**Product**
A window cleaning robot for homes. It holds itself on upright glass, drives over the pane and wipes it wet.

**Who needs it and why**
- Householders with tall or outward-facing panes that are unsafe to reach.
- Our customers are appliance brands that sell it under their own names and reopen the price every year. One build serves them all; only colours and a label may differ.

**Goals and targets**
- 30,000 a year.
- Turns on the spot in a pane 400 mm square.
- At most 290 mm square and 100 mm off the glass, to clear blinds and grilles.
- At most 1.7 kg without lead and rope; placed and removed with one hand.
- Carries a further 0.2 kg of water and hanging lead.
- Drives at 90 mm/s or more with that load, in any direction on the pane.
- Holds at least 50 ml of water and wets the glass ahead of it, both ways.
- Stops at a frame it drives into, and at the bare edge of frameless glass.
- The cleaning cloth comes off for washing without tools.

**Safety**
- If the mains fails, it stays on the glass for at least 20 minutes.
- The anchor for its safety rope takes 1,100 N.
- Household appliance safety to IEC 60335-1, with only extra-low voltage on the pane.

**Supply and surroundings**
- Our standard adapter: 24 V, 96 W.
- Wet glass, dust, mild detergent and its own spray.

**Cost**
A middle-priced product. Cost matters in every piece and every minute of assembly, since each year's price talks start from the last price.

**Making**
We are an appliance maker with assembly lines and our own toolroom. We have regular suppliers for pressed, cast, machined and moulded parts in metal, plastic and rubber, for textiles, springs, printing, plating, electronics, motors and batteries.

The designer's answer:

**1. What has to hold the robot up**

I allow 1.5 kg for the robot. With 0.2 kg of water and lead, the weight is 1.7 × 9.81 = 16.7 N. A wet cloth drags as well, with a friction of about 0.5. Grip must come from suction, and the cloth must not take most of it.

I choose 7 kPa on a loop of 29,300 mm², which gives 205 N.

**2. Tracks, with the cloth kept out of the load path**

- *Two turning discs* would both wipe and drive. At the 290 mm limit each is 145 mm across. With 205 N on cloth, their drag is about 205 × 0.5 × 0.048 = 4.9 N m. They lose on motor size.
- *Tracks with a pad fixed to the body* are simpler, but the pad could take nearly all the pull and drag with 100 N. They lose too.
- *Tracks with a floating pad* win. The pad plate slides 3 mm on four posts, and a soft foam loop is both its seal and its spring. The pad stands 1 mm above the belts, so the glass pushes it back and squeezes the foam from 1.8 to 2.8 mm of its 7. About 4,400 mm² of foam at 7 kPa presses with 30 N.

The tracks keep 205 − 30 = 175 N. Climbing takes 16.7 + 30 × 0.5 = 32 N, a friction of 0.18 on the belts. The weight acts at most 86 mm off the glass: 1.4 N m, against 175 × 0.03 = 5.2 N m before a track end lifts.

**3. A drive that holds without a brake**

The belts are 16 mm wide, 205 mm apart, with wheels of 20 teeth at 6 mm pitch, so one turn is 120 mm. A plain spur train could run back when the power fails, so it would need a brake. A single worm stage of 135:1 at module 0.6 needs a wheel of 81 mm, nearly twice the height of the belt loop.

So I split the ratio. A one-start worm drives 30 teeth, then a planetary stage (sun 12, ring 42) sits inside the drive wheel: 30 × 4.5 = 135.

- Speed: 7,300 / 135 = 54 rpm, which is 108 mm/s.
- Torque: 12 mN m × 135 × 0.36 = 0.58 N m. I rate it at 0.56 N m, or 29 N a track and 58 N for both.
- Turning on the spot: belts scrub with about 1.3 N m and the pad with 1.5 N m. That is 14 N a track, plus 8 N of weight: 22 N of the 29.
- Holding: the lead angle is 4.9°, so the worm holds while its friction stays above about 0.08; greased and shaken by the fan, that has to be tested.

At peak torque the worm pushes with about 30 N along its axis. A 684 ball bearing at its tip takes that off the motor. The worm is brass, and the worm wheel, sun and planets are acetal. The housings, with the ring gear moulded in, are glass-filled nylon, which keeps the centre distance. The belt has a polyester ply and is moulded 0.6 mm short between centres, so it needs no tensioner.

**4. Suction within the height**

A 50 mm impeller would need 37,000 rpm. One of 78 mm needs 24,000 rpm: its tip runs at 98 m/s, and 0.6 × 1.2 × 98² gives 6.9 kPa with the inlet shut. Leaks lower that, so suction and grip on glass have to be measured. It lies flat in the middle, driven directly by a bought 65 W brushless motor. Air leaves through slots in a dish under the handle, where there is also 30 mm for the fingers.

Ribs 1.5 mm thick and two deep cross beams lead the pull from the chassis floor to the track lugs. Four screws also tie the cover to the fan.

**5. Loss of mains**

A 14.8 V, 1 Ah pack takes over through diodes. The tracks stop and the fan drops to 80 % speed: at most 4.4 kPa, 129 N. Less the foam's 30 N, that holds the weight at a belt friction of 0.17. At about 35 W it runs 14.8 / 35 = 0.42 h, or 25 minutes.

On mains, fan, tracks, discs and logic draw 2.7 + 1.12 + 0.12 + 0.05 = 3.99 A of the 4 A. The controller therefore stops charging first, then the spray, then slows the tracks. It never cuts the fan.

**6. The rope**

The rope loops round a 10 mm aluminium spacer on an M5 bolt through cover and chassis. Each shell takes about 550 N on at least 6 × 10 mm, or 9 MPa. The spacer bends over 13.8 mm: 1,100 × 13.8 / 4 on 90 mm³ gives 42 MPa.

**7. Frames and bare edges**

Each corner carries a sprung ball probe that stands 3 mm above the belts and drops when the glass ends. Its flag lets light through only while the ball is on glass, so a dead sensor reads as an edge. A roller turns round each probe. The whole corner swings 2.5°, about 2 mm at the roller, when it meets a frame ahead or behind.

**8. Water at any heading**

Each end has a tank and three ultrasonic discs tilted 25° toward the glass. A felt comb is to feed the discs whichever way is down; its flow is untested. Inside, a tank measures about 80.5 × 24.5 × 14.7 mm, or 29 ml, of which the felt leaves about 28 ml for water. The cross beams wall the tanks off from board and battery but for a 7 mm gap, and foam rings seal the fillers.

**Making it at 30,000 a year**

- *ABS shells, tanks and corner bodies:* moulded, mostly with 2 mm walls and 0.6° draft. A recess of 64 × 26 mm takes the brand's label.
- *Gear housings, fan carrier, impeller:* moulded in PA6-GF30. Each track side needs its own hand.
- *Wheels, planets, probes, rollers:* moulded acetal. The worm wheel is then hobbed.
- *Worm:* turned and threaded in one chucking, so thread and journal run true to the bore.
- *Belt, fan ring, disc seats, tank caps:* pressed in rubber or silicone.
- *Pad, foam, felt, hook tape:* die-cut. The plate seal's inner edge is coated to close its cells.
- *Bought:* motors, bearings, pack, discs, light forks, switches, coupling, rope hardware, screws.

**Cables**

Every harness plugs into the main board. They run round the fan and along the walls. The supply and button leads let the cover lie 90 mm off while they are plugged in.

**Assembly**

1. Press the bearing on the loose worm, set the worm on its motor, and build the track modules.
2. Build the corners, tanks and fan. Balance the fan rotor before its housing goes on.
3. Put the corners, tracks, fan, board, tanks and battery into the chassis, then the spacer with the rope looped round it.
4. Plug in and close the cover. Fit the rope's bolt.
5. Add the side bars, seal, plate, wipers and pad from the glass side.

For service, peel off the pad and take out the plate's four screws. The eight cover screws lie beneath; with four more in the dish, the rope's bolt and the two tank caps out as well, the cover comes free.

**Check against the brief**

| Target | Verdict |
|---|---|
| Turn in 400 mm | Size met: 352 mm circle over the rollers; turning on wet glass to be tested |
| 290 mm square, 100 mm high | Met: 257 mm; 86 mm on glass, 89 mm with probes out |
| 1.7 kg | Not shown: 1.5 kg is an allowance; the pieces have to be summed and the robot weighed |
| One hand | 30 mm finger room; to be tested, since the fan has to stop before the robot comes off; the start key stops only the tracks, so a fan stop within reach must be added |
| 0.2 kg at 90 mm/s | 108 mm/s by calculation, with 32 N needed of 58 N; met only if wet belts grip at 0.18, to be tested |
| 50 ml, wets both ways | Volume met: about 56 ml; the spray from three nozzles at each end to be tested |
| Frames and edges | To be tested on glass; frames are sensed ahead and behind |
| Cloth off without tools | Met: hook tape |
| 20 minutes without mains | 25 by calculation with a new, full pack; to be tested with an aged and a cold one, and the pack enlarged if they fall short |
| 1,100 N rope | To be drop-tested; only the spacer is settled by calculation, and the towers' thin walls must be worked out first |
| IEC 60335-1 | 24 V supply on the pane; to be tested, with the voltage at the spray discs |
| Spray, dust and detergent | To be tested, also for stress cracks in the ABS |
| 24 V, 96 W | 3.99 A of 4 A at rated load with charging stopped; the controller has to hold back peaks, to be tested |
| Cost | Not costed; pieces, tools and assembly minutes have to be priced before release |

**Weak spots**

- The pad stops 4 mm short of a frame and leaves a patch of about 29 mm in each corner.
- Frames at the side aren't sensed. Turning into one needs a stop, perhaps by the tracks' current; this is open.
- The floor may give about 1.4 mm under suction, which uses up float and presses the pad harder. Drag and grip must be reworked with that, and the ribs deepened if they fall short.
- The drive's 36 % efficiency is an assumption, to be measured; turning needs 26 %.
- The belts can't be retightened.
- There is no emergency stop: stopping the fan would drop the robot.

design.py (build123d, millimetres) builds the pieces and their assembly, and ends with product, the parts list, where each made piece names the folder of its shop programs. Its other words: bodies: what moves as one, the first standing still; joins: how the copies of a body hold; joints: a tree, each at 0 in the pose drawn; stops: copies that meet at the end of a range; couples: gears, screws, belts and cables; followers: pushed along until they touch; springs: their two ends; cables: drawn only; order: each copy with the way it comes from, and how far; show: about six seconds of the product at work; bends: pressed aside as the other moves; yearly: how many are made in a year; spec: the ratings, loads, sizes and flows of such a product; drives: what moves each axis; tools: tool points with their payload. Part 1 of 3:

FILE: design.py
"""Tracked window cleaning robot, lying on its handle with the glass side up."""

import math
from functools import cache

from build123d import *


# ---- Heights above the table
GLASS = 86  # the pane touches pad and belts here
PAD_T, PAD_PROUD = 5, 1  # the pad stands above the belts, so that the glass pushes the plate back
PLATE_TOP = GLASS + PAD_PROUD - PAD_T
PLATE_T = 2.2
RIM = 75.5  # edge of chassis and side bars
FLOOR = 70  # floor of the suction recess
WALL = 2
INSIDE = FLOOR - WALL
SEAT = 62  # tips of the chassis's screw bosses
SEAM = 57  # chassis meets cover
DECK = 34  # outside of the cover
DRAFT = 0.6
RIB = 1.2

# ---- Thread-forming screws: (thread, pilot hole, clearance hole, boss)
LARGE = (2.9, 2.3, 3.3, 6.4)
SMALL = (2.2, 1.75, 2.5, 5)
BOSS_DEPTH = 6.9

# ---- Ultrasonic welds: height of an energy director, and a shear joint's interference a side
WELD_RIDGE, WELD_SHEAR = 0.4, 0.2

# ---- Chassis
HALF = 123
BAR_Y, BAR_L, BAR_LUG = 124, 202, (66, 115)
CORNER = 115  # the probes stand on a square of 230
CORNER_ROOM, CORNER_RIBS_X, CORNER_RIB_H = 16.5, (112, 119), 1.4
INLET_D, INLET_TOP = 95, 73
GRILLE_W, GRILLE_D, GRILLE_TOP = 52, 78, 76.6
GRILLE_HOLE, GRILLE_CHAMFER, GRILLE_PITCH, GRILLE_ROWS, GRILLE_BLANK = 3, 0.4, (3.5, 3.6), 9, 10
LABEL, LABEL_Y = (64, 26), 63
SERVICE_Y, SERVICE_X = -66.5, 17
PLUG, PLUG_HOLE = (11, 13.6), (8, 10.6)
SWITCH_SLOT = (6, 9.6)
SWITCH_APRON, APRON_T, SWITCH_SEAL_T = (12, 17), 1.6, 1
PORT_HOLES = [(2.6, 0), (-2.6, 0), (0, 3.1), (0, -3.1)]
BOOT_D, BOOT_WALL = 12, 1.5  # tube round the pressure sensor
SIDE_WELL, END_WELL, WELL_END = (108, 74), (62, 88), 48  # cover screws
FRAME_R, FRAME_X, FRAME_Y, FRAME_FRONT, FRAME_T, FRAME_END = 50.6, 90, 66.9, -32.5, 1.5, 54.5  # ribs under the floor
BEAM_Y, BEAM_END = 84, 48  # cross beams, which also wall the tanks off from board and battery
# The seal encloses 29,300 mm2, as much as the suction acts on through the pad, so that the tracks get its pull and the pad only the foam's
SEAL_PATH, SEAL_BEND, SEAL_R = [(64, 46), (78, 59), (78, 104)], 8, 14  # a quarter of its centre line
SEAL_W, SEAL_T = 6, 7

# ---- Rope anchor: a metal bollard on an M5 bolt through cover and chassis; the rope leaves in line with the robot's middle
ANCHOR, ANCHOR_ANGLE, ANCHOR_BOLT, ANCHOR_BOLT_L, ANCHOR_NUT = (93, 88), 45, 5, 35, 8
BOLLARD_D, BOLLARD_L, BOLLARD_Z, TOWER_D, TOWER_END, TOWER_WEB = 10, 20, 40, 15, 53.5, 2.5
BOLLARD_TOP = BOLLARD_Z + BOLLARD_L

# ---- Floating plate and pad
PAD_HALF, PAD_CORNER_ROOM, EDGING, STITCH = 124.5, 15.5, 4, 2.4
OPENING, OPENING_R = (105, 166), 12
NOTCH_X, NOTCH_Y = 90.5, 65.5
WINDOW_X, WINDOW_Y = (90.3, 117), 54.5
WIPER, WIPER_AT, WIPER_SLANT, WIPER_SUNK = (27.6, 6.4), (107, 60.8), 4, 2.1
WIPER_STUDS, WIPER_STUD_D, WIPER_BACKING = [(5, 0), (-5, 0)], 2.6, 1.3
GUIDE, GUIDE_D, FLOAT, CUP_T = (91, 75), 6.4, 3, 1.6
SEAL_SQUEEZE = 1.8  # 26 % at rest, 40 % on the glass
KNIT_PITCH, KNIT_DEPTH = 2.4, 0.18
STRIP, SHORT_STRIP, STRIP_T = (130, 14), (24, 14), 1  # hook tape
STRIPS = [(0, s * 110, 0) for s in (1, -1)] + [(s * 77, 0, 90) for s in (1, -1)]
SHORT_STRIP_AT = (108.5, 85)

# ---- Track module: X along the belt, Y toward the glass, Z outward from the inner wall
TRACK_X, AXLE_Z, AXLE = 91, 65, 30
BELT_W, BELT_Z, BELT_R, BELT_INNER_R = 16, 3.7, 21, 18.6
BELT_PITCH, WHEEL_TEETH, BELT_TOOTH_H = 6, 20, 1.5
BELT_CENTRES = 2 * AXLE - 0.6  # short, so that the belt takes up the wheels' play and is stretched by 0.25 %
CORD_W, CORD_T, CORD_R = 15, 0.5, WHEEL_TEETH * BELT_PITCH / math.tau  # the belt's ply
FLANGE_R, WHEEL_BORE_R, WHEEL_SPIGOT_R, WHEEL_END = 20.2, 15.3, 16.6, (2.2, 21.4)
CASE_T, CASE_SPLIT, CASE_W, HOOD_R = 1.8, 12, 22, 24.3
LUG_Y, LUG_L = 59, 4
CASE_POSTS = [(0, -9), (50.5, -20)]
WELL_SCREW_X = 117.4
MODULE, PRESSURE_ANGLE, BACKLASH = 0.6, 20, 0.12
SUN_TEETH, PLANET_TEETH, RING_TEETH, WORM_WHEEL_TEETH = 12, 15, 42, 30
PLANET_ANGLES = (90, 210, 330)
ORBIT = MODULE * (SUN_TEETH + PLANET_TEETH) / 2
GEAR_W, RING_POST_D, CARRIER_D, CARRIER_SQUARE, PLANET_PIN_D = 8, 30.55, 23, 7, 3.8
WORM_PITCH_D, WORM_L, WORM_Z, WORM_WHEEL_W = 7, 10, -14.5, 6
LEAD_ANGLE = math.degrees(math.asin(MODULE / WORM_PITCH_D))
WORM_LEAD = math.pi * MODULE / math.cos(math.radians(LEAD_ANGLE))
WORM_WHEEL_R = MODULE * WORM_WHEEL_TEETH / 2 / math.cos(math.radians(LEAD_ANGLE))
WORM_WHEEL_LEAD = math.tau * WORM_WHEEL_R / math.tan(math.radians(LEAD_ANGLE))
WORM_Y = -round(WORM_WHEEL_R + WORM_PITCH_D / 2 + 0.05, 1)
WORM_TIP_R, WORM_ROOT_R = WORM_PITCH_D / 2 + MODULE, WORM_PITCH_D / 2 - 1.25 * MODULE
WORM_GROOVE = 0.4  # width at the root
MOTOR_D, MOTOR_L, MOTOR_SHAFT, MOTOR_BOSS, MOTOR_SCREW = 27.7, 37.8, 2.3, 10, 8  # size 385
MOTOR_X, MOTOR_FLANGE_T, MOTOR_FLAT, FLUX_RING = 15.5, 2.5, 0.85, (28.7, 22)
WORM_BORE, WORM_CHAMFER, WORM_NECK_D, WORM_NECK, WORM_HUB, SET_SCREW = 2.32, 0.3, 5.2, 3, 3.6, (2, 3)
WORM_END = -WORM_L / 2 - WORM_NECK - WORM_HUB
SET_SCREW_Z = WORM_END + WORM_HUB / 2
BEARING_BORE, BEARING_D, BEARING_W, BEARING_Z, JOURNAL_FIT = 4, 9, 4, 9, 0.008  # ball bearing 684 on a hollow m6 journal at the worm's tip
BEARING_X = AXLE + BEARING_Z
BOX_R, BOX_SPLIT, BOX_END, BOX_T, BOX_NOSE, NOSE_R = 11.7, -9.5, -20.8, 1.5, 45, 6.4  # gearbox
BOX_EARS, EAR_T, DOWEL_D, DOWEL_H = [(44.6, -2), (32, -22.2)], 3, 4, 1
PIN_D, PIN_L, PIN_Z, WORM_WHEEL_BORE, CARRIER_BORE = 3, 45, -20.5, 3.1, 3.2
PLANET_RATIO = 1 + RING_TEETH / SUN_TEETH

# ---- Fan
FAN_D, FAN_TOP, FAN_MOUTH, FAN_SPLIT, FAN_END, FAN_EAR_R = 94, 67.8, 70.4, 52, 44, 52
GASKET, GASKET_T, GASKET_SQUEEZE = (80, 90), 3, 1.2
IMPELLER_R, EYE_R, IMPELLER_BACK, BLADES = 39, 17, 57.6, 9
BLADE_TOP = (65.6, 63.1)  # at the eye and at the rim
LIP_RELIEF = 0.5  # a groove in the housing clears the gates' vestiges on the shroud's lip
BLADE_PIN_D, BLADE_PIN_AT = 1.3, (28, -33.75)  # radius and angle of the pin that centres the shroud
BLADE_CREST = [(22, -16.4), BLADE_PIN_AT, (37.5, -54.5)]
IMPELLER_HUB, FAN_SHAFT, FAN_SHAFT_FIT, FAN_THREAD = 6, 4, 0.04, 6.5
SPOKES, PLATFORM_D, PLATFORM_Z, FAN_TIE_R, FAN_TIE_Z = 8, 60, 56.4, 37.5, 43
BELL, BELL_R, FAN_TUBE_D = (41.2, 52.2), 17, 12
FAN_FLANGE, FAN_FLANGE_T, FAN_BOARD_D, FAN_BOARD_T, FAN_SCREW_R = 51.4, 1, 52, 1.2, 22
FAN_BOARD = FAN_FLANGE - FAN_FLANGE_T
FAN_RING_T, FAN_RING_SQUEEZE = 3, 0.6
FAN_LEAD_ANGLE, FAN_LEAD_Z = 247.5, 48.2

# ---- Corner unit: an arm that swings on a post; X points along it, from the post to the probe
ROLLER_D, ROLLER_Z = 26.8, (68.2, 81.8)
RING_D, RING_BORE, RING_T = 23, 16.6, 1.5
BALL_D, PROBE_OUT, PROBE_TRAVEL = 14.5, 3, 4
POST_D, POST_BORE, PROBE_FLANGE, PROBE_CEILING = 21.6, 19, (74, 75.5), 85
PROBE_GATE_X = POST_BORE / 2 - 0.85  # a flat on the flange sinks the gate's vestige clear of the bore
ARM_ANGLE, ARM_W, ARM_L, ARM_TOP, ARM_T, ARM_END = 15, 16, 47, 67.7, 1.6, 58.6
PIVOT_D, PIVOT_PLAY, HUB_D, HUB_END, TAIL_L, TAIL_T = 6.4, 0.2, 10.2, 50, 14.5, 3
BUMP, LID_L, LID_T, LID_SCREW_Z = 2.5, 17, 1.4, 58.4  # a swing in degrees, which is 2 mm at the roller
BUMP_SPRING_X, BUMP_SPRING_L, BUMP_SPRING_D, BUMP_PRELOAD = -58.5, 11, 5, 2
BUMP_SPRING_Z = INSIDE - BUMP_SPRING_D / 2 - 0.1
PROBE_SPRING_D, FLAG, FLAG_WINDOW = 6.4, (4.4, 1.85), (1.8, 1.3, 5.1)  # the window's width, and its edges above the beam
CORNER_BOARD_Z, CORNER_BOARD_T, CORNER_SCREWS, BUMP_FORK_X, FORK_H = 60.9, 1, (-9, -27), -19, 4
CORNER_BOARD_X, CORNER_BOARD_W, CORNER_LEAD_X = (-35, 3), 12, -32.5

# ---- Cover and handle: rows of (z, width, length, corner radius)
COVER_ROWS = [(SEAM, 246, 246, 20), (54.5, 245.8, 245.8, 20), (DECK, 243, 228, 22)]
COVER_EDGE = 9
DISH_D, DISH_Z, VENTS, VENT_R = 110, 38, 24, 24.5
COVER_RIB_H, COVER_RIBS_X, COVER_RIBS_Y = 2.2, (58, 88), (54, 78.5)
HANDLE_RIBS_Y, HANDLE_RIB_H = (78.5, 82.2), 5
HANDLE_ROWS = [(DECK, 44, 176, 20), (0, 37, 118, 16)]
ARCH_FOOT, ARCH_TOP, ARCH_Z, ARCH_R, LINER_T = 60, 46, 8, 12, 2  # 30 mm for the fingers, between arch and dish
HANDLE_SCREW = (9, 72)
BUTTON_AT, BUTTON_D, BUTTON_PLAY, KEY_TRAVEL = (-40, -66), 13, 0.3, 0.25
BUTTON_TRAVEL = BUTTON_PLAY + KEY_TRAVEL
BUTTON_BOARD, BUTTON_BOARD_T, BUTTON_BOARD_Z, BUTTON_SCREW_X, BUTTON_LEAD_Y = (27, 14), 1, 41.5, 10.4, -5.4
SOUND_HOLES = (72, -68)

# ---- Spray system
TANK_W, TANK_BACK, TANK_END, TANK_TOP, TANK_T = 84, 85, 38, 66, 1.6
TANK_LUG, FILLER, FILLER_BORE, FILLER_NECK, CAP_VENT = (47, 91), (-30, 95.5), 11, 14.2, 0.5
FILLER_SEAL_D, FILLER_SEAL_T, DAM_R, DAM_H = 21, 3, 11, 2
NOZZLE_X, NOZZLE_AT, NOZZLE_TILT = (-23, 0, 23), (109.6, 47), 25  # the jets meet the glass 70 mm ahead of the pad
NOZZLE_SCREW_X, SPOUT_D, WATER_WAY_D, NOZZLE_NOTCH_Z = 36.5, 7, 8, 38.4
DISC_D, DISC_T, DISC_SEAT_D, DISC_SEAT_T, DISC_SQUEEZE, DISC_BEAD = 13.8, 0.8, 16.2, 3.5, 0.5, 0.8
POCKET_R, WICK_T, WICK_W, WICK_Z = 9.3, 4, 4.5, 43.4

# ---- Electrics
BOARD_T = 1.6
BOARD_OUTLINE = [(86, -82), (86, -35), (45, -35), (45, -45), (39, -51)]
BOARD_SCREWS = [(s * x, y) for s in (1, -1) for x, y in ((81, -51), (44, -77))]
BOARD_PROPS = [(50, -49), (-50, -49), (17, -55.5)]
SOCKET_SERIES = {  # JST: pitch, length beyond the end pins, width, height, height with the plug
    "VH": (3.96, 3.9, 8.5, 10.9, 16.5), "PH": (2, 3.9, 4.5, 6, 8)}
SOCKETS = {  # name: (series, ways, x, y)
    "supply": ("VH", 2, 50.5, -40), "battery": ("VH", 3, -52, -40), "fan": ("VH", 4, 30, -56),
    "right motor": ("PH", 6, 78, -40), "left motor": ("PH", 6, -78, -40),
    "rear right corner": ("PH", 4, 64.6, -40), "rear left corner": ("PH", 4, -64.6, -40),
    "front right corner": ("PH", 4, 54, -77), "front left corner": ("PH", 4, -54, -77),
    "button": ("PH", 4, 9, -77), "front spray": ("PH", 2, 34, -77), "rear spray": ("PH", 2, 24, -77)}
WIRE_PITCH = 2.54
BATTERY, BATTERY_Y = (80, 31, 25.5), 66.5
BATTERY_PAD, BATTERY_PAD_X = (18, 20, 6), 28
LEAD_D, LEAD_AT = 5, (74, 66)
BUSH_HOLE, BUSH_FLATS, BUSH_HEAD, BUSH_HEAD_T, BUSH_TAIL = 10, 9, 13, 5.6, 8.4

# ---- Battery switch
SLIDE_SWITCH_L = 8.5  # body length along the travel
SLIDE_SWITCH_W = 3.7  # body width
SLIDE_SWITCH_H = 3.5  # body height, along the lever
SLIDE_SWITCH_TURN = 0  # 0: lever up from the board, 90: lever level with the board
SLIDE_SWITCH_MID = 1.75  # height of the body's middle above the board
SLIDE_SWITCH_LEVER = 2  # how far the lever stands out
SLIDE_SWITCH_LEVER_X = 2  # lever size along the travel
SLIDE_SWITCH_LEVER_Y = 1.5  # lever size across
SLIDE_SWITCH_TRAVEL = 2  # travel from one position to the next
SLIDE_SWITCH_WAYS = 2  # positions
SLIDE_SWITCH_PINS = [[-2.5, 0], [0, 0], [2.5, 0]]  # pins' places on the board, x and y
SLIDE_SWITCH_PEGS = []  # x of the frame's solder legs, if it has them
SLIDE_SWITCH_PIN = 0.6  # pin width

COUPLING_AT, COUPLING_TURN, COUPLING_D = (234.8, 205), -5, 16.4
COUPLING_FACE, COUPLING_THREAD = 39.2, 10
ROPE_D, ROPE_Z = 4, 50
HANK_AT, HANK_TURN = (196, 28), -2
FERRULE_D, FERRULE_L, FERRULE_AT, FERRULE_TURN = 8, 16, (241.8, 24.5), 10
HOOK_AT, HOOK_WIRE, HOOK_EYE_R, HOOK_END_R, HOOK_L, HOOK_TILT = (243, -31.5), 4.5, 6, 11.8, 30, 5

BOTTOM = (Align.CENTER, Align.CENTER, Align.MIN)
TOP = (Align.CENTER, Align.CENTER, Align.MAX)
CENTRE = [(0, 0)]
CORNERS = [Location((sx * CORNER, sy * CORNER, 0), (0, 0, a))
           for sx, sy, a in ((1, 1, ARM_ANGLE), (-1, 1, 180 - ARM_ANGLE), (-1, -1, 180 + ARM_ANGLE), (1, -1, -ARM_ANGLE))]
OUTSIDES = (1, -1, 1, -1)  # the side of each arm, along its own Y, that a window frame comes from
ROPE_WAY = Location((*ANCHOR, 0), (0, 0, ANCHOR_ANGLE - 90))  # its Y points along the rope
ENDS = [Rot(0, 0, 0), Rot(0, 0, 180)]


# ======== Features that many pieces share

def level(z):
    return Plane.XY.offset(z)


def four(x, y):
    return [(x, y), (-x, y), (-x, -y), (x, -y)]


def polar(r, degrees):
    return r * math.cos(math.radians(degrees)), r * math.sin(math.radians(degrees))


def in_corners(x):
    return [tuple((corner * Pos(x, 0)).position)[:2] for corner in CORNERS]


def lean(height, draft=DRAFT):
    return abs(height) * math.tan(math.radians(draft))


def section(*points):
    """A half section (radius, z), to be revolved about Z."""
    with BuildSketch(Plane.XZ) as half:
        with BuildLine():
            Polyline(*points, close=True)
        make_face()
    return half.sketch


def span(x0, x1, y0, y1, r=0, mode=Mode.ADD):
    """A rectangle by its edges."""
    with Locations(((x0 + x1) / 2, (y0 + y1) / 2)):
        if r:
            RectangleRounded(abs(x1 - x0), abs(y1 - y0), r, mode=mode)
        else:
            Rectangle(abs(x1 - x0), abs(y1 - y0), mode=mode)


def drafted(amount, draft=DRAFT, mode=Mode.ADD, outline=None):
    """Extrudes the last sketch; its sides lean in by the draft, or out if that is negative."""
    straight = extrude(outline, amount, dir=(0, 0, 1), mode=Mode.PRIVATE)
    bodies = []
    for solid in straight.solids():
        root = solid.faces().filter_by(Plane.XY).sort_by(Axis.Z)[0 if amount > 0 else -1]
        sides = solid.faces().filter_by(Plane.XY, reverse=True)
        bodies.append(solid.draft(sides, Plane(root.center(), z_dir=(0, 0, amount)), draft))
    add(bodies, mode=mode)


def studs(places, d, z0, z1, draft=DRAFT, mode=Mode.ADD):
    """Round posts or cored holes, d across at z0 and narrowing toward z1."""
    radii = (d / 2, d / 2 - lean(z1 - z0, draft))[::1 if z1 > z0 else -1]
    with Locations(*[(x, y, min(z0, z1)) for x, y in places]):
        if draft:
            Cone(*radii, abs(z1 - z0), align=BOTTOM, mode=mode)
        else:
            Cylinder(d / 2, abs(z1 - z0), align=BOTTOM, mode=mode)


def holes(places, d, z0, z1, draft=0):
    studs(places, d, z0, z1, draft, Mode.SUBTRACT)


def pilots(places, screw, mouth, end):
    """Pilot holes with a lead-in, for thread-forming screws."""
    r, step, slope = screw[1] / 2, math.copysign(0.3, end - mouth), lean(end - mouth, 0.7) / 2
    core = revolve(section((0, end), (r - slope, end), (r + slope, mouth + step), (r + 0.4, mouth - step / 3), (0, mouth - step / 3)), Axis.Z, mode=Mode.PRIVATE)
    with Locations(*places):
        add(core, mode=Mode.SUBTRACT)


def bosses(places, screw, root, tip, depth=BOSS_DEPTH):
    studs(places, screw[3] + lean(tip - root), root, tip)
    pilots(places, screw, tip, tip + math.copysign(depth, root - tip))


def collars(places, bore, outside, root, tip):
    """Ring-shaped ribs, with draft inside and outside."""
    slope = lean(tip - root)
    ring = revolve(section((bore / 2, root), (outside / 2, root), (outside / 2 - slope, tip), (bore / 2 + slope, tip)), Axis.Z, mode=Mode.PRIVATE)
    with Locations(*places):
        add(ring)


def edges_at(builder, z):
    return builder.edges().filter_by(lambda e: abs(e.bounding_box().min.Z - z) < 1e-3 and abs(e.bounding_box().max.Z - z) < 1e-3)


def corner_rooms(radius):
    """Takes the room for the four corner units out of a sketch."""
    with Locations(*four(CORNER - radius + 30, CORNER - radius + 30)):
        RectangleRounded(60, 60, radius, mode=Mode.SUBTRACT)


def skin(rows, edge, wall=0.0):
    """A lofted body with a rounded last edge; with a wall, the room inside it."""
    (z0, w0, l0, _), (z1, w1, l1, _) = rows[-2:]
    slopes = [(a - b) / 2 / (z0 - z1) for a, b in ((w0, w1), (l0, l1))]
    with BuildPart() as body:
        for z, width, length, r in rows:
            rise = wall if z == z1 else 0
            with BuildSketch(level(z + rise)):
                RectangleRounded(*(size + 2 * (rise * s - wall * math.hypot(1, s)) for size, s in zip((width, length), slopes)), r - wall)
        loft(ruled=True)
        fillet(body.faces().sort_by(Axis.Z)[0].edges(), edge - wall)
    return body.part


def loop(size, r, inset, width):
    """A closed band, inset from a rounded rectangle."""
    RectangleRounded(size[0] - 2 * inset, size[1] - 2 * inset, r - inset)
    RectangleRounded(size[0] - 2 * (inset + width), size[1] - 2 * (inset + width), r - inset - width, mode=Mode.SUBTRACT)


def seal_outline(grow):
    """The centre line of the plate's seal, grown by so much."""
    side = [(x, -y) for x, y in SEAL_PATH[::-1]] + SEAL_PATH
    with BuildSketch() as outline:
        Polygon(*side, *[(-x, -y) for x, y in side], align=None)
        fillet(outline.vertices().filter_by(lambda v: abs(v.Y) > SEAL_PATH[-1][1] - 1), SEAL_R)
        fillet(outline.vertices().filter_by(lambda v: abs(v.Y) < SEAL_PATH[-2][1] + 1), SEAL_BEND)
        offset(amount=grow)
    return outline.sketch


def seal_band(inner, outer):
    add(seal_outline(outer))
    add(seal_outline(inner), mode=Mode.SUBTRACT)


# ======== Chassis, side bars, cover and handle

WELLS = four(*SIDE_WELL) + four(*END_WELL)
TRACK_LUGS = four(TRACK_X + CASE_SPLIT, LUG_Y)
FAN_EARS = [polar(FAN_EAR_R, a) for a in (45, 135, 225, 315)]
FAN_TIES = [polar(FAN_TIE_R, a) for a in (45, 135, 225, 315)]
PIVOTS = in_corners(-ARM_L)
GRILLE = [(i * GRILLE_PITCH[0], j * GRILLE_PITCH[1]) for j in range(-GRILLE_ROWS, GRILLE_ROWS + 1) for i in range(-6, 7)
          if (i + j) % 2 and GRILLE_BLANK < math.hypot(i * GRILLE_PITCH[0], j * GRILLE_PITCH[1]) < GRILLE_D / 2 - 3]


def chassis_outline(inset):
    with BuildSketch() as outline:
        Rectangle(2 * (HALF - inset), 2 * (BAR_Y - WALL - 0.2 - inset))
        corner_rooms(CORNER_ROOM + inset)
    return outline.sketch


def grille_outline(inset):
    with BuildSketch() as outline:
        Circle(GRILLE_D / 2 - inset)
        Rectangle(GRILLE_W - 2 * inset, GRILLE_D, mode=Mode.INTERSECT)
        fillet(outline.vertices().filter_by(lambda v: abs(v.Y) > 1), 6 - inset)
    return outline.sketch


def spring_trough(s):
    """The seat of a bumper spring on that side of the arm's tail. It is open, and a ramp squeezes the spring as it is pushed in."""
    r, seat, mouth = BUMP_SPRING_D / 2 + 0.25, TAIL_T / 2 + BUMP_SPRING_L - 0.03, BUMP_SPRING_Z - BUMP_SPRING_D / 2 - 3
    with BuildPart() as trough:
        with BuildSketch(level(INSIDE)):
            span(BUMP_SPRING_X - r - RIB, BUMP_SPRING_X + r + RIB, s * (TAIL_T / 2 + 2), s * (seat + BUMP_PRELOAD + 1.4))
            span(BUMP_SPRING_X - r, BUMP_SPRING_X + r, 0, s * seat, mode=Mode.SUBTRACT)
        drafted(mouth - INSIDE)
        with BuildSketch(Plane.YZ.offset(BUMP_SPRING_X)) as ramp:
            with BuildLine():
                Polyline((s * seat, mouth + 3), (s * (seat + BUMP_PRELOAD + 0.2), mouth), (s * seat, mouth), close=True)
            make_face()
        extrude(ramp.sketch, r + 0.1, both=True, mode=Mode.SUBTRACT)
    return trough.part


def make_chassis():
    with BuildPart() as chassis:
        with BuildSketch(level(FLOOR)):
            add(chassis_outline(0))
        drafted(SEAM - FLOOR)
        with BuildSketch(level(SEAM)):
            add(chassis_outline(WALL - 0.1))
        drafted(INSIDE - SEAM, mode=Mode.SUBTRACT)
        with BuildSketch(level(SEAM)):  # doors for the corner arms, which rest against their outer jambs
            with Locations(*[corner * Location((-ARM_L, 0), -s * swing) for corner, s in zip(CORNERS, OUTSIDES) for swing in (0, BUMP + 0.5)]):
                span(ARM_L - 25, ARM_L - 8, -ARM_W / 2 - 0.13, ARM_W / 2 + 0.13)
        drafted(INSIDE - SEAM, mode=Mode.SUBTRACT)
        with BuildSketch(level(FLOOR)):  # rim along the sides and round the corners
            add(chassis_outline(0))
            add(chassis_outline(WALL), mode=Mode.SUBTRACT)
            Rectangle(2 * (CORNER - CORNER_ROOM - WALL), 3 * HALF, mode=Mode.SUBTRACT)
        drafted(RIM - FLOOR)
        for end in (RIM - WALL, SEAM):  # two small ribs behind each roller end the bumper's swing
            with BuildSketch(level(FLOOR)):
                with Locations(*[at for x in CORNER_RIBS_X for at in four(x, CORNER - CORNER_ROOM)]):
                    Rectangle(RIB, 2 * CORNER_RIB_H)
            drafted(end - FLOOR)

        # Inlet boss and grille
        studs(CENTRE, INLET_D, FLOOR, INLET_TOP, 8)
        fillet(edges_at(chassis, INLET_TOP), 1.2)
        with BuildSketch(level(INLET_TOP)):
            add(grille_outline(0))
        drafted(GRILLE_TOP - INLET_TOP, 8)
        fillet(edges_at(chassis, GRILLE_TOP), 1.2)
        holes(CENTRE, INLET_D - 2 * WALL + 0.2, INSIDE, INLET_TOP - WALL, 5)
        with BuildSketch(level(INLET_TOP - WALL)):
            add(grille_outline(WALL))
        drafted(GRILLE_TOP - INLET_TOP, 8, Mode.SUBTRACT)

        # Label recess, service opening, switch slot and pressure port
        with BuildSketch(level(FLOOR)):
            with Locations((0, LABEL_Y)):
                RectangleRounded(*LABEL, 4)
        drafted(-0.4, 20, Mode.SUBTRACT)
        with BuildSketch(level(FLOOR)):
            with Locations((-SERVICE_X, SERVICE_Y)):
                RectangleRounded(PLUG[0] + 0.8, PLUG[1] + 0.8, 3.4)
        drafted(-1, 2, Mode.SUBTRACT)
        with BuildSketch(level(FLOOR)):
            with Locations((0, SERVICE_Y)):
                SlotOverall(SWITCH_SLOT[1] + 3.6, SWITCH_SLOT[0] + 3.6, rotation=90)
        drafted(-0.6, 45, Mode.SUBTRACT)
        with BuildSketch(level(FLOOR)):
            with Locations((-SERVICE_X, SERVICE_Y)):
                RectangleRounded(*PLUG_HOLE, 2)
            with Locations((0, SERVICE_Y)):
                SlotOverall(SWITCH_SLOT[1], SWITCH_SLOT[0], rotation=90)
            with Locations(*[(SERVICE_X + x, SERVICE_Y + y) for x, y in PORT_HOLES]):
                Circle(0.9)
        extrude(amount=-WALL, mode=Mode.SUBTRACT)
        collars([(SERVICE_X, SERVICE_Y)], BOOT_D + 0.1, BOOT_D + 2.5, INSIDE, INSIDE - 2)

        # Rib that backs the seal against the suction, and plate guides
        with BuildSketch(level(FLOOR)):
            seal_band(-SEAL_W / 2 - 0.2 - RIB, -SEAL_W / 2 - 0.2)
        drafted(2)
        studs(four(*GUIDE), GUIDE_D, FLOOR, GRILLE_TOP)
        collars(four(*GUIDE), 9.4, 12, FLOOR, GRILLE_TOP - CUP_T - FLOAT)
        pilots(four(*GUIDE), LARGE, GRILLE_TOP, GRILLE_TOP - 7.2)

        # Openings for the track modules and their gearboxes
        with BuildSketch(level(FLOOR)):
            for s in (1, -1):
                span(s * (TRACK_X - 0.3), s * (TRACK_X + CASE_W + CASE_T + 0.3), -AXLE - HOOD_R - 0.4, AXLE + HOOD_R + 0.4, 0.6)
                span(s * (TRACK_X + BOX_END - 1.8), s * TRACK_X, MOTOR_X + MOTOR_FLANGE_T - 0.4, AXLE + BOX_R + 0.5, 0.6)
            with Locations((WELL_SCREW_X, 0), (-WELL_SCREW_X, 0)):
                Circle(SMALL[2] / 2)
        extrude(amount=-WALL, mode=Mode.SUBTRACT)

        # Deep ribs and beams that lead the suction from the floor round the track openings to the lugs
        with BuildSketch(level(INSIDE)):
            RegularPolygon(FRAME_R, 8, major_radius=False, rotation=22.5)
            RegularPolygon(FRAME_R - FRAME_T, 8, major_radius=False, rotation=22.5, mode=Mode.SUBTRACT)
            span(-FRAME_X, FRAME_X, FRAME_R - FRAME_T, FRAME_R)
            for s in (1, -1):
                span(s * FAN_EARS[0][0], s * FRAME_X, FRAME_FRONT - FRAME_T, FRAME_FRONT)
                span(s * (FRAME_X - FRAME_T), s * FRAME_X, FRAME_R - FRAME_T, BEAM_Y - 0.5)
                span(s * (FRAME_X - FRAME_T), s * FRAME_X, FRAME_FRONT, 0.5 - BEAM_Y)
                span(s * (BATTERY[0] / 2 + 0.3), s * (BATTERY[0] / 2 + 0.3 + FRAME_T), FRAME_R - 0.5, BEAM_Y - 0.5)  # ends of the battery's pocket
        drafted(FRAME_END - INSIDE)
        for reach, end in ((ANCHOR[0] - TOWER_D, BEAM_END), (HALF - WALL - 0.3, FRAME_END), (HALF - 1, SEAM + 0.8)):
            with BuildSketch(level(INSIDE)):
                for s in (1, -1):
                    span(-reach, reach, s * (BEAM_Y - FRAME_T), s * BEAM_Y)
            drafted(end - INSIDE)
        with BuildSketch(level(INSIDE)):
            for sx, sy in four(1, 1):
                span(sx * (FRAME_X - 0.5), sx * (HALF - 1), sy * (FRAME_Y - FRAME_T), sy * FRAME_Y)
        drafted(SEAM + 0.8 - INSIDE)
        with BuildSketch(level(INSIDE)):
            for x, y in TRACK_LUGS:
                span(x - FRAME_T / 2, x + FRAME_T / 2, y, math.copysign(FRAME_Y - 0.5, y))
                span(math.copysign(FRAME_X - 0.5, x), x, y - FRAME_T / 2, y + FRAME_T / 2)
        drafted(SEAT + 0.3 - INSIDE)

        # Tower of the rope's bollard, with webs to the side wall and the next well, and a pocket that holds the nut
        studs([ANCHOR], TOWER_D, INSIDE, TOWER_END)
        for reach, end in ((END_WELL[0], TOWER_END + 0.5), (HALF - 1, SEAM + 0.8)):
            with BuildSketch(level(INSIDE)):
                span(ANCHOR[0], reach, ANCHOR[1] + 1, ANCHOR[1] + 1 + WALL)
            drafted(end - INSIDE)
        holes([ANCHOR], BOLLARD_D + 0.2, TOWER_END, BOLLARD_TOP, DRAFT)
        holes([ANCHOR], ANCHOR_BOLT + 0.3, BOLLARD_TOP, FLOOR)
        with BuildSketch(level(FLOOR)):
            with Locations(ANCHOR):
                RegularPolygon(ANCHOR_NUT / 2 + 0.2, 6, major_radius=False)
        drafted(BOLLARD_TOP + TOWER_WEB - FLOOR, mode=Mode.SUBTRACT)

        # Screw bosses
        bosses(TRACK_LUGS + four(*TANK_LUG) + BOARD_SCREWS, LARGE, INSIDE, SEAT)
        collars(BOARD_PROPS, 2.4, 5, INSIDE, SEAT)
        bosses(FAN_EARS, LARGE, INSIDE, FAN_SPLIT + WALL, INSIDE - FAN_SPLIT - WALL)
        studs(four(*BAR_LUG), LARGE[3], INSIDE, SEAT)
        pilots(four(*BAR_LUG), LARGE, FLOOR, SEAT)
        studs(WELLS, 10.6, INSIDE, WELL_END - 1)
        holes(WELLS, 7.2, FLOOR, WELL_END + WALL, DRAFT)
        holes(WELLS, LARGE[3] + 0.5, WELL_END - 1, WELL_END, 8)
        holes(WELLS, LARGE[2], WELL_END, WELL_END + WALL)

        # Pivot post, spring trough and light vane of each corner
        studs(PIVOTS, HUB_D, INSIDE, ARM_TOP + 0.1, 0)
        studs(PIVOTS, PIVOT_D, INSIDE, HUB_END - 0.1)
        pilots(PIVOTS, LARGE, HUB_END - 0.1, INSIDE)
        for corner, s in zip(CORNERS, OUTSIDES):
            with Locations(corner):
                add(spring_trough(s))
            with BuildSketch(level(INSIDE)):
                with Locations(corner):
                    span(BUMP_FORK_X - 1, BUMP_FORK_X + 1, -s * 0.6, -s * 2.2)
            drafted(BEAM_Z - 1.3 - INSIDE)

        r = GRILLE_HOLE / 2
        grille_hole = revolve(section((0, GRILLE_TOP - WALL), (r - 0.05, GRILLE_TOP - WALL), (r + 0.05, GRILLE_TOP - GRILLE_CHAMFER),
                                      (r + GRILLE_CHAMFER, GRILLE_TOP), (0, GRILLE_TOP)), Axis.Z, mode=Mode.PRIVATE)
        with Locations(*GRILLE):
            add(grille_hole, mode=Mode.SUBTRACT)
    return chassis.part


def make_side_bar():
    lug_top = FLOOR + WALL
    with BuildPart() as bar:
        for end in (RIM, SEAM):
            with BuildSketch(level(lug_top)):
                span(-BAR_L / 2, BAR_L / 2, BAR_Y - WALL, BAR_Y, 0.7)
            drafted(end - lug_top)
        with BuildSketch(level(lug_top)):  # screw lugs
            for x in (BAR_LUG[0], -BAR_LUG[0]):
                span(x - 5, x + 5, BAR_LUG[1], BAR_Y - 1)
                with Locations((x, BAR_LUG[1])):
                    RectangleRounded(10, 10, 3)
        drafted(-WALL)
        holes(four(*BAR_LUG)[:2], LARGE[2], FLOOR, lug_top)
    return bar.part


def u_shape(x, z, d, top):
    """A round-bottomed notch that widens a little toward its top."""
    with Locations((x, z)):
        Circle(d / 2)
    flare = d / 2 + lean(top - z, 1)
    Polygon((x - d / 2, z), (x + d / 2, z), (x + flare, top), (x - flare, top), align=None)


def cover_notches():
    """Ways through the cover's rim for the nozzle plates and the rope."""
    half = TANK_W / 2 + 0.3
    flare = half + lean(SEAM + 1 - NOZZLE_NOTCH_Z, 1)
    with BuildPart() as notches:
        for s in (1, -1):
            with BuildSketch(Plane.XZ.offset(-s * NOZZLE_AT[0])):
                Polygon((-half, NOZZLE_NOTCH_Z), (half, NOZZLE_NOTCH_Z), (flare, SEAM + 1), (-flare, SEAM + 1), align=None)
            extrude(amount=-s * 18)
        with BuildSketch(Plane(ROPE_WAY * Location(Plane.XZ.offset(-28)))):
            u_shape(0, ROPE_Z, FERRULE_D, SEAM + 1)
        extrude(amount=-14)
    return notches.part


def cover_body(wall=0.0):
    """The cover's outside with the dish under the handle; with a wall, the room inside it."""
    with BuildPart() as body:
        add(skin(COVER_ROWS, COVER_EDGE, wall))
        holes(CENTRE, DISH_D + 0.6 * wall, DECK + wall, DISH_Z + wall, 56)
        fillet(edges_at(body, DISH_Z + wall), 3 + wall)
        fillet(edges_at(body, DECK + wall).filter_by(lambda e: e.is_closed), 5 - wall)
    return body.part


FILLERS = [FILLER, (-FILLER[0], -FILLER[1])]
BUTTON_SCREWS = [(BUTTON_AT[0] + s * BUTTON_SCREW_X, BUTTON_AT[1]) for s in (1, -1)]
FAN_TIE_SEAT, ANCHOR_SEAT = FAN_TIE_Z - WALL, BOLLARD_Z - WALL


def make_cover():
    inner, dish = DECK + WALL, DISH_Z + WALL
    with BuildPart() as cover:
        add(cover_body())
        add(cover_body(WALL), mode=Mode.SUBTRACT)
        with BuildSketch(level(inner)):  # grid of ribs
            for s in (1, -1):
                for x in COVER_RIBS_X:
                    span(s * x - RIB / 2, s * x + RIB / 2, -104, 104)
                span(-101, 101, s * COVER_RIBS_Y[0] - RIB / 2, s * COVER_RIBS_Y[0] + RIB / 2)
                span(s * BATTERY_PAD_X - RIB / 2, s * BATTERY_PAD_X + RIB / 2, *COVER_RIBS_Y)
            span(-COVER_RIBS_X[0] + RIB / 2, COVER_RIBS_X[0] - RIB / 2, 0, -COVER_RIBS_Y[1], mode=Mode.SUBTRACT)  # room for the leads to the main board
        drafted(COVER_RIB_H)
        with BuildSketch(level(inner)):  # beams under the handle's feet
            for s in (1, -1):
                for y in HANDLE_RIBS_Y:
                    span(-101, 101, s * y - FRAME_T / 2, s * y + FRAME_T / 2)
        drafted(HANDLE_RIB_H)
        with BuildSketch(level(inner)):  # blades that keep the bumper springs in their troughs
            with Locations(*[corner * Pos(BUMP_SPRING_X, s * (TAIL_T + BUMP_SPRING_L) / 2) for corner, s in zip(CORNERS, OUTSIDES)]):
                Rectangle(1.6, 7)
        drafted(BUMP_SPRING_Z - BUMP_SPRING_D / 2 - 0.3 - inner)
        bosses(WELLS, LARGE, inner - 0.5, WELL_END, WELL_END - inner + 0.4)
        holes(four(*HANDLE_SCREW), LARGE[2], DECK, inner)

        # Seat of the fan ring, wells of the screws that tie the dish to the fan, and exhaust slots
        collars(CENTRE, FAN_D - 4, FAN_D, dish - 0.5, FAN_END - FAN_RING_T + FAN_RING_SQUEEZE)
        studs(FAN_TIES, 9.4, dish, FAN_TIE_Z)
        holes(FAN_TIES, 6.2, DISH_Z, FAN_TIE_SEAT, DRAFT)
        holes(FAN_TIES, LARGE[2], FAN_TIE_SEAT, FAN_TIE_Z)
        with BuildSketch(level(DISH_Z)):
            with PolarLocations(VENT_R, VENTS):
                SlotOverall(14, 2.6)
        extrude(amount=WALL, mode=Mode.SUBTRACT)

        # Socket of the rope's bollard, and the hole for the lead's bush
        studs([ANCHOR], TOWER_D - 1, inner, ROPE_Z - ROPE_D)
        holes([ANCHOR], BOLLARD_D + 0.2, ROPE_Z - ROPE_D, BOLLARD_Z, DRAFT)
        holes([ANCHOR], BOLLARD_D + 0.2, DECK, ANCHOR_SEAT, DRAFT)
        holes([ANCHOR], ANCHOR_BOLT + 0.3, ANCHOR_SEAT, BOLLARD_Z)
        with BuildSketch(level(DECK)):
            with Locations(LEAD_AT):
                Circle(BUSH_HOLE / 2)
                Rectangle(BUSH_HOLE + 1, BUSH_FLATS, mode=Mode.INTERSECT)
        extrude(amount=WALL, mode=Mode.SUBTRACT)

        # Start button in its guard ring, and sound holes
        collars([BUTTON_AT], BUTTON_D + 2.5, BUTTON_D + 5.5, DECK, DECK - 1.5)
        holes([BUTTON_AT], BUTTON_D + 0.5, DECK, inner)
        bosses(BUTTON_SCREWS, SMALL, inner - 0.5, BUTTON_BOARD_Z, 6.1)
        with Locations(SOUND_HOLES):
            holes(CENTRE + [polar(4, a) for a in range(0, 360, 60)], 2.5, DECK, inner)

        # Fillers, each with a dam that leads spilt water off over the near edge
        holes(FILLERS, FILLER_NECK + 0.8, DECK, inner)
        with BuildSketch(level(DECK)):
            with Locations(*[end * Pos(*FILLER) for end in ENDS]):
                span(-DAM_R - FRAME_T, DAM_R + FRAME_T, -DAM_R - FRAME_T, 2 * DAM_R, DAM_R + 1)
                span(-DAM_R, DAM_R, -DAM_R, 2 * DAM_R, DAM_R - 0.5, Mode.SUBTRACT)
                span(-2 * DAM_R, 2 * DAM_R, DAM_R - 2, 3 * DAM_R, mode=Mode.SUBTRACT)
        drafted(-DAM_H, 2)
        add(cover_notches(), mode=Mode.SUBTRACT)
    return cover.part


def arch(grow):
    """The finger room under the handle, grown by so much."""
    slope = (ARCH_FOOT - ARCH_TOP) / (DECK - ARCH_Z)
    side = grow * math.hypot(1, slope)
    foot, top = ARCH_FOOT + side + slope, ARCH_TOP + side - grow * slope
    with BuildPart() as room:
        with BuildSketch(Plane.YZ) as outline:
            Polygon((-top, ARCH_Z - grow), (top, ARCH_Z - grow), (foot, DECK + 1), (-foot, DECK + 1), align=None)
            fillet(outline.vertices().group_by(Axis.Y)[0], ARCH_R + grow)
        extrude(amount=HANDLE_ROWS[0][1], both=True)
    return room.part


HANDLE_EDGE, GRIP_RIBS_X = 5, (-10.5, -3.5, 3.5, 10.5)


def make_handle():
    foot = DECK - LINER_T
    with BuildPart() as screw_posts:
        studs(four(*HANDLE_SCREW), LARGE[3] + 0.4, WALL, foot)
        add(skin(HANDLE_ROWS, HANDLE_EDGE, WALL / 2), mode=Mode.INTERSECT)
    with BuildPart() as handle:
        add(skin(HANDLE_ROWS, HANDLE_EDGE))
        add(skin(HANDLE_ROWS, HANDLE_EDGE, WALL), mode=Mode.SUBTRACT)
        add(arch(0), mode=Mode.SUBTRACT)
        add(screw_posts.part)
        pilots(four(*HANDLE_SCREW), LARGE, foot, foot - 9.5)
        with BuildSketch(level(WALL)):
            for x in GRIP_RIBS_X:
                span(x - RIB / 2, x + RIB / 2, -ARCH_FOOT + 2, ARCH_FOOT - 2)
        drafted(ARCH_Z - LINER_T - WALL - 0.1)
    return handle.part


def make_handle_liner():
    with BuildPart() as liner:
        add(arch(LINER_T))
        with Locations((0, 0, DECK)):
            Box(HANDLE_ROWS[0][1], 2 * (HANDLE_SCREW[1] + 5), LINER_T, align=TOP)
        add(arch(0), mode=Mode.SUBTRACT)
        add(skin(HANDLE_ROWS, HANDLE_EDGE, WALL + 0.2), mode=Mode.INTERSECT)
        holes(four(*HANDLE_SCREW), LARGE[2], DECK - LINER_T, DECK)
    return liner.part


def make_start_button():  # also the light guide
    r, tip = BUTTON_D / 2, BUTTON_BOARD_Z - DECK - 1.5 - BUTTON_PLAY
    with BuildPart() as button:
        revolve(section((0, 0.6), (r - 0.5, 0.6), (r - 0.05, 1), (r, WALL), (r + 1, WALL), (r + 1, WALL + 1.1), (r - 1.3, WALL + 1.1), (r - 1.4, WALL),
                        (1.6, WALL), (1.5, tip), (0, tip)), Axis.Z)
    return button.part


def make_service_plug():
    with BuildPart() as plug:
        with BuildSketch(level(-1)):
            RectangleRounded(*PLUG, 3)
        extrude(amount=1)
        fillet(edges_at(plug, 0), 0.4)
        with BuildSketch(level(-1)):  # skirt
            loop(PLUG_HOLE, 2, -0.3, 1.5)
        extrude(amount=-1.1)
        with BuildSketch(level(-2.1)):  # bead that catches under the floor against the suction
            loop(PLUG_HOLE, 2, -0.7, 1.9)
        extrude(amount=-1.4)
        chamfer(plug.faces().sort_by(Axis.Z)[0].outer_wire().edges(), 0.9)
    return plug.part


def make_switch_slider():
    with BuildPart() as slider:
        with BuildSketch():  # apron under the floor
            RectangleRounded(*SWITCH_APRON, 2)
        drafted(APRON_T)
        with BuildSketch(level(APRON_T)):
            SlotOverall(SWITCH_SLOT[1] - SLIDE_SWITCH_TRAVEL - 0.3, SWITCH_SLOT[0] - 0.5, rotation=90)
        drafted(1.9, 2)
        Box(1.7, 2.2, SLIDE_SWITCH_LEVER - 0.2, align=BOTTOM, mode=Mode.SUBTRACT)  # sits on the switch's lever
    return slider.part


def make_switch_seal():  # the slider's apron squeezes it by 30 %, and shuts the slot against the suction
    with BuildPart() as seal:
        with BuildSketch():
            RectangleRounded(SWITCH_APRON[0] + 1, SWITCH_APRON[1] + SLIDE_SWITCH_TRAVEL + 1, 2)
            RectangleRounded(*SWITCH_SLOT, 2, mode=Mode.SUBTRACT)
        extrude(amount=SWITCH_SEAL_T)
    return seal.part


def make_pressure_boot():
    with BuildPart() as boot:
        Cylinder(BOOT_D / 2, INSIDE - SEAT + 0.8, align=BOTTOM)
        Cylinder(BOOT_D / 2 - BOOT_WALL, INSIDE - SEAT + 0.8, align=BOTTOM, mode=Mode.SUBTRACT)
    return boot.part


# ======== Floating plate and pad

WIPERS = [Location((x, y), (0, 0, -WIPER_SLANT * math.copysign(1, x * y))) for x, y in four(*WIPER_AT)]
STRIP_PLACES = [Location((x, y), (0, 0, a)) for x, y, a in STRIPS]


def plate_outline(inset):
    with BuildSketch() as outline:
        Rectangle(2 * (HALF - inset), 2 * (HALF - inset))
        corner_rooms(CORNER_ROOM + inset)
    return outline.sketch


def plate_windows():
    """The two track wells and the suction opening."""
    with BuildPart() as windows:
        with BuildSketch(level(PLATE_TOP)):
            for s in (1, -1):
                span(s * WINDOW_X[0], s * WINDOW_X[1], -WINDOW_Y, WINDOW_Y, 2)
            RectangleRounded(OPENING[0] + 1, OPENING[1] + 1, OPENING_R + 0.5)
        drafted(RIM - PLATE_TOP)
    return windows.part


def wiper_pockets():
    with BuildPart() as pockets:
        with BuildSketch(level(PLATE_TOP)):
            with Locations(*WIPERS):
                RectangleRounded(WIPER[0] + 0.2, WIPER[1] + 0.2, 1.3)
        extrude(amount=-WIPER_SUNK)
    return pockets.part

def make_pad_plate():
    under = PLATE_TOP - PLATE_T
    with BuildPart() as plate:
        with BuildSketch(level(PLATE_TOP)):
            add(plate_outline(0))
        drafted(RIM + FLOAT + 0.3 - PLATE_TOP)
        with BuildSketch(level(RIM)):
            add(plate_outline(1.5))
        drafted(under - RIM, mode=Mode.SUBTRACT)
        with BuildSketch(level(under)):  # backing of the wiper pockets
            for x, y in four(1, 1):
                span(x * (WINDOW_X[0] + 0.5), x * (HALF - 1), y * (WINDOW_Y + 0.5), y * (NOTCH_Y + 1))
        drafted(PLATE_T - WIPER_SUNK - WIPER_BACKING)
        with BuildSketch(level(under)):  # walls of the track wells
            for s in (1, -1):
                span(s * (WINDOW_X[0] + 1.5), s * (WINDOW_X[1] + 1.6), -WINDOW_Y - 1.6, WINDOW_Y + 1.6, 3)
        drafted(RIM - under)
        add(plate_windows(), mode=Mode.SUBTRACT)
        add(wiper_pockets(), mode=Mode.SUBTRACT)
        with Locations(*WIPERS):
            holes(WIPER_STUDS, WIPER_STUD_D + 0.1, PLATE_TOP, PLATE_TOP - WIPER_SUNK - WIPER_BACKING)
        with BuildSketch(level(under)):  # rib that presses into the seal
            seal_band(-FRAME_T / 2, FRAME_T / 2)
        drafted(FLOOR + SEAL_T - SEAL_SQUEEZE - under)
        studs(four(*GUIDE), 14.8, under, GRILLE_TOP - CUP_T)  # guide cups
        holes(four(*GUIDE), 11.6, PLATE_TOP, GRILLE_TOP, DRAFT)
        holes(four(*GUIDE), GUIDE_D + 0.6, GRILLE_TOP, GRILLE_TOP - CUP_T)
        with BuildSketch(level(PLATE_TOP)):  # beds of the hook tape
            with Locations(*STRIP_PLACES):
                RectangleRounded(STRIP[0] + 0.6, STRIP[1] + 0.6, 3.3)
            with Locations(*four(*SHORT_STRIP_AT)):
                RectangleRounded(SHORT_STRIP[0] + 0.6, SHORT_STRIP[1] + 0.6, 3.3)
        drafted(-STRIP_T, 2, Mode.SUBTRACT)
    return plate.part


def make_wiper():
    length, width = WIPER
    top, r, catch = WIPER_SUNK + 0.6, WIPER_STUD_D / 2, -WIPER_BACKING - 0.05
    with BuildPart() as wiper:
        with BuildSketch():
            RectangleRounded(length, width, 1.3)
        drafted(top, 1)
        fillet(edges_at(wiper, top), 0.5)
        with BuildSketch(level(top)):
            RectangleRounded(length - 3, width - 2.6, 0.5)
        drafted(1 - top, 2, Mode.SUBTRACT)
        with BuildSketch(level(1)):  # blade
            Rectangle(length - 11, 1.1)
        drafted(PAD_T + WIPER_SUNK - 1, 1.5)
        with BuildSketch():  # drains
            with GridLocations(length - 7, 1, 2, 1):
                Rectangle(3, 2.6)
        extrude(amount=1, mode=Mode.SUBTRACT)
        barb = revolve(section((0, 0), (r, 0), (r, catch), (r + 0.5, catch), (r + 0.5, catch - 0.4), (r - 0.3, catch - 1.8), (0, catch - 1.8)), Axis.Z, mode=Mode.PRIVATE)
        with Locations(*WIPER_STUDS):
            add(barb)
    return wiper.part


def pad_outline(inset):
    with BuildSketch() as outline:
        Rectangle(2 * (PAD_HALF - inset), 2 * (PAD_HALF - inset))
        corner_rooms(PAD_CORNER_ROOM + inset)
        for s in (1, -1):
            span(s * (NOTCH_X - inset), s * 2 * PAD_HALF, -NOTCH_Y - inset, NOTCH_Y + inset, 3.5 + inset, Mode.SUBTRACT)
        fillet(outline.vertices().filter_by(lambda v: max(abs(v.X), abs(v.Y)) > PAD_HALF - inset - 0.01), 7 - inset)
    return outline.sketch


def make_pad():
    with BuildPart() as pad:
        with BuildSketch():
            add(pad_outline(EDGING))
            RectangleRounded(OPENING[0] + 2 * EDGING, OPENING[1] + 2 * EDGING, OPENING_R + EDGING, mode=Mode.SUBTRACT)
        extrude(amount=PAD_T)
        with BuildSketch(Plane.XZ):
            with Locations((0, PAD_T)):
                with GridLocations(KNIT_PITCH, 1, int(2 * (PAD_HALF - EDGING) / KNIT_PITCH), 1):
                    Polygon((-KNIT_PITCH / 3, 0), (0, -KNIT_DEPTH), (KNIT_PITCH / 3, 0), align=None)
        extrude(amount=PAD_HALF, both=True, mode=Mode.SUBTRACT)
    return pad.part


def overlock(outline):
    """A bead of yarn on that band, level with the pile, with a groove from stitch to stitch."""
    top, rim = PAD_T, outline.face().outer_wire()
    count = round(rim.length / STITCH)
    with BuildPart() as edging:
        extrude(outline, top)
        fillet(edges_at(edging, top), 1.6)
        with Locations(*[Plane(rim @ (k / count) + Vector(0, 0, top), x_dir=rim % (k / count)) for k in range(count)]):
            Box(0.6, 2 * EDGING + 0.2, 1, align=TOP, mode=Mode.SUBTRACT)
    return edging.part


def make_outer_edging():
    with BuildSketch() as band:
        add(pad_outline(0))
        add(pad_outline(EDGING), mode=Mode.SUBTRACT)
    return overlock(band.sketch)


def make_inner_edging():
    with BuildSketch() as band:
        loop(OPENING, OPENING_R, -EDGING, EDGING)
    return overlock(band.sketch)


def patch(size, r, thickness):
    with BuildPart() as blank:
        with BuildSketch():
            RectangleRounded(*size[:2], r)
        extrude(amount=thickness)
    return blank.part


def make_hook_strip():
    return patch(STRIP, 3, STRIP_T)


def make_short_hook_strip():
    return patch(SHORT_STRIP, 3, STRIP_T)


def make_battery_pad():
    return patch(BATTERY_PAD, 2, BATTERY_PAD[2])


def make_plate_seal():  # soft skinned polyurethane, 7 kPa at 40 %, so that it presses the pad on with 30 N
    # A flexible coat closes the cells of the inner cut edge and joins the skin; the outer edge stays open to breathe
    with BuildPart() as seal:
        with BuildSketch():
            seal_band(-SEAL_W / 2, SEAL_W / 2)
        extrude(amount=SEAL_T)
    return seal.part


# ======== Track module, drawn for the right side

DRIVE, IDLER = [(AXLE, 0)], [(-AXLE, 0)]
LUG_FACE = SEAT - AXLE_Z
HOOD_TOP = FLOOR - AXLE_Z


def gear(teeth, addendum, dedendum, backlash, pitch_r=None):
    """An involute outline with a tooth on +Y; addendum and dedendum in modules."""
    pitch_r = pitch_r or MODULE * teeth / 2
    alpha = math.radians(PRESSURE_ANGLE)
    base, tip, root = pitch_r * math.cos(alpha), pitch_r + addendum * MODULE, pitch_r - dedendum * MODULE
    start = max(base, root)

    def half(r):
        roll = math.acos(min(base / r, 1))
        return math.degrees(math.pi / teeth / 2 - backlash / 4 / pitch_r + math.tan(alpha) - alpha - math.tan(roll) + roll)

    with BuildSketch() as outline:
        with BuildLine():
            for k in range(teeth):
                a = 90 + 360 * k / teeth
                for s in (-1, 1):
                    ThreePointArc(*(polar(r, a + s * half(r)) for r in (start, pitch_r, tip)))
                    if root < base:
                        Line(polar(root, a + s * half(base)), polar(base, a + s * half(base)))
                Line(polar(tip, a - half(tip)), polar(tip, a + half(tip)))
                Line(polar(root, a + half(start)), polar(root, a + 360 / teeth - half(start)))
        make_face()
    return outline.sketch


def hood_outline(radius):
    with BuildSketch() as outline:
        SlotCenterToCenter(2 * AXLE, 2 * radius)
        span(-2 * AXLE, 2 * AXLE, HOOD_TOP, 2 * HOOD_R, mode=Mode.SUBTRACT)
    return outline.sketch


def hood_and_lugs():
    with BuildSketch() as outline:
        add(hood_outline(HOOD_R))
        for s in (1, -1):
            span(s * (AXLE + HOOD_R - 1.2), s * (LUG_Y + LUG_L), LUG_FACE - WALL - 0.1, LUG_FACE + 0.1)
        SlotCenterToCenter(2 * AXLE, 2 * (HOOD_R - CASE_T), mode=Mode.SUBTRACT)
    return outline.sketch


def side_wall():
    with BuildSketch() as outline:
        add(hood_outline(HOOD_R))
        span(-LUG_Y - LUG_L, LUG_Y + LUG_L, LUG_FACE - WALL - 0.1, LUG_FACE + 0.1)
        with Locations(CASE_POSTS[1]):
            Circle(3.9)
        span(AXLE + 10, CASE_POSTS[1][0], CASE_POSTS[1][1] - 3.9, -10)
    return outline.sketch


def lug_holes():
    """Each half of the housing has half of each hole."""
    with Locations(*[Location((s * LUG_Y, LUG_FACE - WALL / 2, CASE_SPLIT), (90, 0, 0)) for s in (1, -1)]):
        Cylinder(LARGE[2] / 2, 2 * WALL, mode=Mode.SUBTRACT)


def gearbox_outline(inset, start):
    with BuildSketch() as outline:
        with Locations(*DRIVE):
            Circle(BOX_R - inset)
        span(start, AXLE + BOX_R - inset, WORM_Y, BOX_T - inset)
        span(start, BOX_NOSE - inset, WORM_Y - NOSE_R + inset, WORM_Y + NOSE_R - inset)
        span(start, MOTOR_X + 9 - inset, WORM_Y - 12.7 + inset, 0)
    return outline.sketch


def gearbox_ears():
    r = SMALL[3] / 2 + 0.3
    (x0, y0), (x1, y1) = BOX_EARS
    with Locations(*BOX_EARS):
        Circle(r)
    span(x0 - 3.6, x0, y0 - r, y0 + r)
    span(x1 - r, x1 + r, y1, y1 + 3.9)


def gearbox_room():
    """The inside of the gear cover, open toward the motor's flange."""
    with BuildPart() as room:
        with BuildSketch(level(BOX_SPLIT)):
            add(gearbox_outline(BOX_T, MOTOR_X))
        drafted(BOX_END + BOX_T - BOX_SPLIT)
    return room.part


def motor_holes():
    """Centring bore and screw holes of the motor's flange."""
    with BuildPart() as cores:
        with BuildSketch(Plane.YZ.offset(MOTOR_X)):
            with Locations((WORM_Y, WORM_Z)):
                Circle(MOTOR_BOSS / 2 + 0.05)
                with GridLocations(2 * MOTOR_SCREW, 1, 2, 1):
                    Circle(1.4)
        extrude(amount=MOTOR_FLANGE_T + 0.2)
    return cores.part


@cache
def make_right_inner_housing():
    flange = MOTOR_X + MOTOR_FLANGE_T
    with BuildPart() as housing:
        with BuildSketch():
            add(side_wall())
            span(MOTOR_X - 1, AXLE + 10, WORM_Y - 13.6, -10)
            with Locations(*DRIVE):
                Circle(RING_POST_D / 2 + 0.7)
        extrude(amount=CASE_T)
        with BuildSketch(level(CASE_T)):
            add(hood_and_lugs())
        drafted(CASE_SPLIT - CASE_T)
        lug_holes()

        # Hollow post with the ring gear, on which the drive wheel runs; idler post and screw posts
        studs(DRIVE, RING_POST_D, CASE_T, CASE_T + GEAR_W + 3)
        holes(DRIVE, 27.2, CASE_T + GEAR_W + 3, CASE_T + GEAR_W, 1)
        with BuildSketch(level(CASE_T)):
            with Locations(*DRIVE):
                add(gear(RING_TEETH, 1.15, 0.7, -BACKLASH))
        extrude(amount=GEAR_W, mode=Mode.SUBTRACT)
        holes(DRIVE, 9.3, 0, CASE_T)
        studs(IDLER, 9.3, CASE_T, CASE_W)
        holes(IDLER, 5.6, 0, CASE_SPLIT + 1, DRAFT)
        pilots(IDLER, LARGE, CASE_W, CASE_W - BOSS_DEPTH - 0.3)
        bosses(CASE_POSTS, LARGE, CASE_T, CASE_W, BOSS_DEPTH + 0.3)
        holes(CASE_POSTS, 3.4, 0, CASE_SPLIT + 1, DRAFT)

        # Gearbox and motor flange
        with BuildSketch():
            add(gearbox_outline(0, flange - 1))
            gearbox_ears()
            add(gearbox_outline(BOX_T, flange - 2), mode=Mode.SUBTRACT)
        drafted(BOX_SPLIT)
        studs(BOX_EARS, DOWEL_D, BOX_SPLIT, BOX_SPLIT - DOWEL_H, 0)  # hollow dowels, which set the worm's centre distance
        pilots(BOX_EARS, SMALL, BOX_SPLIT - DOWEL_H, BOX_SPLIT + 9)
        for half, end in ((NOSE_R - 1, BOX_SPLIT), (BEARING_D / 2 - 0.3, WORM_Z + 2.5)):  # saddle of the worm's bearing
            with BuildSketch():
                span(BEARING_X + 1, BEARING_X + BEARING_W - 1, WORM_Y - half, WORM_Y + half)
            drafted(end)
        with Locations(Location((BEARING_X, WORM_Y, WORM_Z), (0, 90, 0))):
            Cylinder(BEARING_D / 2 + 0.01, BEARING_W, align=BOTTOM, mode=Mode.SUBTRACT)
        with BuildSketch():
            span(MOTOR_X - 0.5, flange + 0.15, WORM_Y - 13.6, BOX_T - 0.3)
        drafted(WORM_Z - 9)
        with Locations((MOTOR_X - 1, WORM_Y, 0)):
            Box(2, 40, 30, align=TOP, mode=Mode.SUBTRACT)
        add(motor_holes(), mode=Mode.SUBTRACT)
    return housing.part


WELL_SCREW_Z = WELL_SCREW_X - TRACK_X


def well_screw_pilot(extra=0.0):
    with BuildPart() as core:
        with BuildSketch(Plane.XZ.offset(AXLE_Z - INSIDE + 6)):
            with Locations((0, WELL_SCREW_Z)):
                Circle(SMALL[1] / 2)
        extrude(amount=-6.2 - extra)
    return core.part
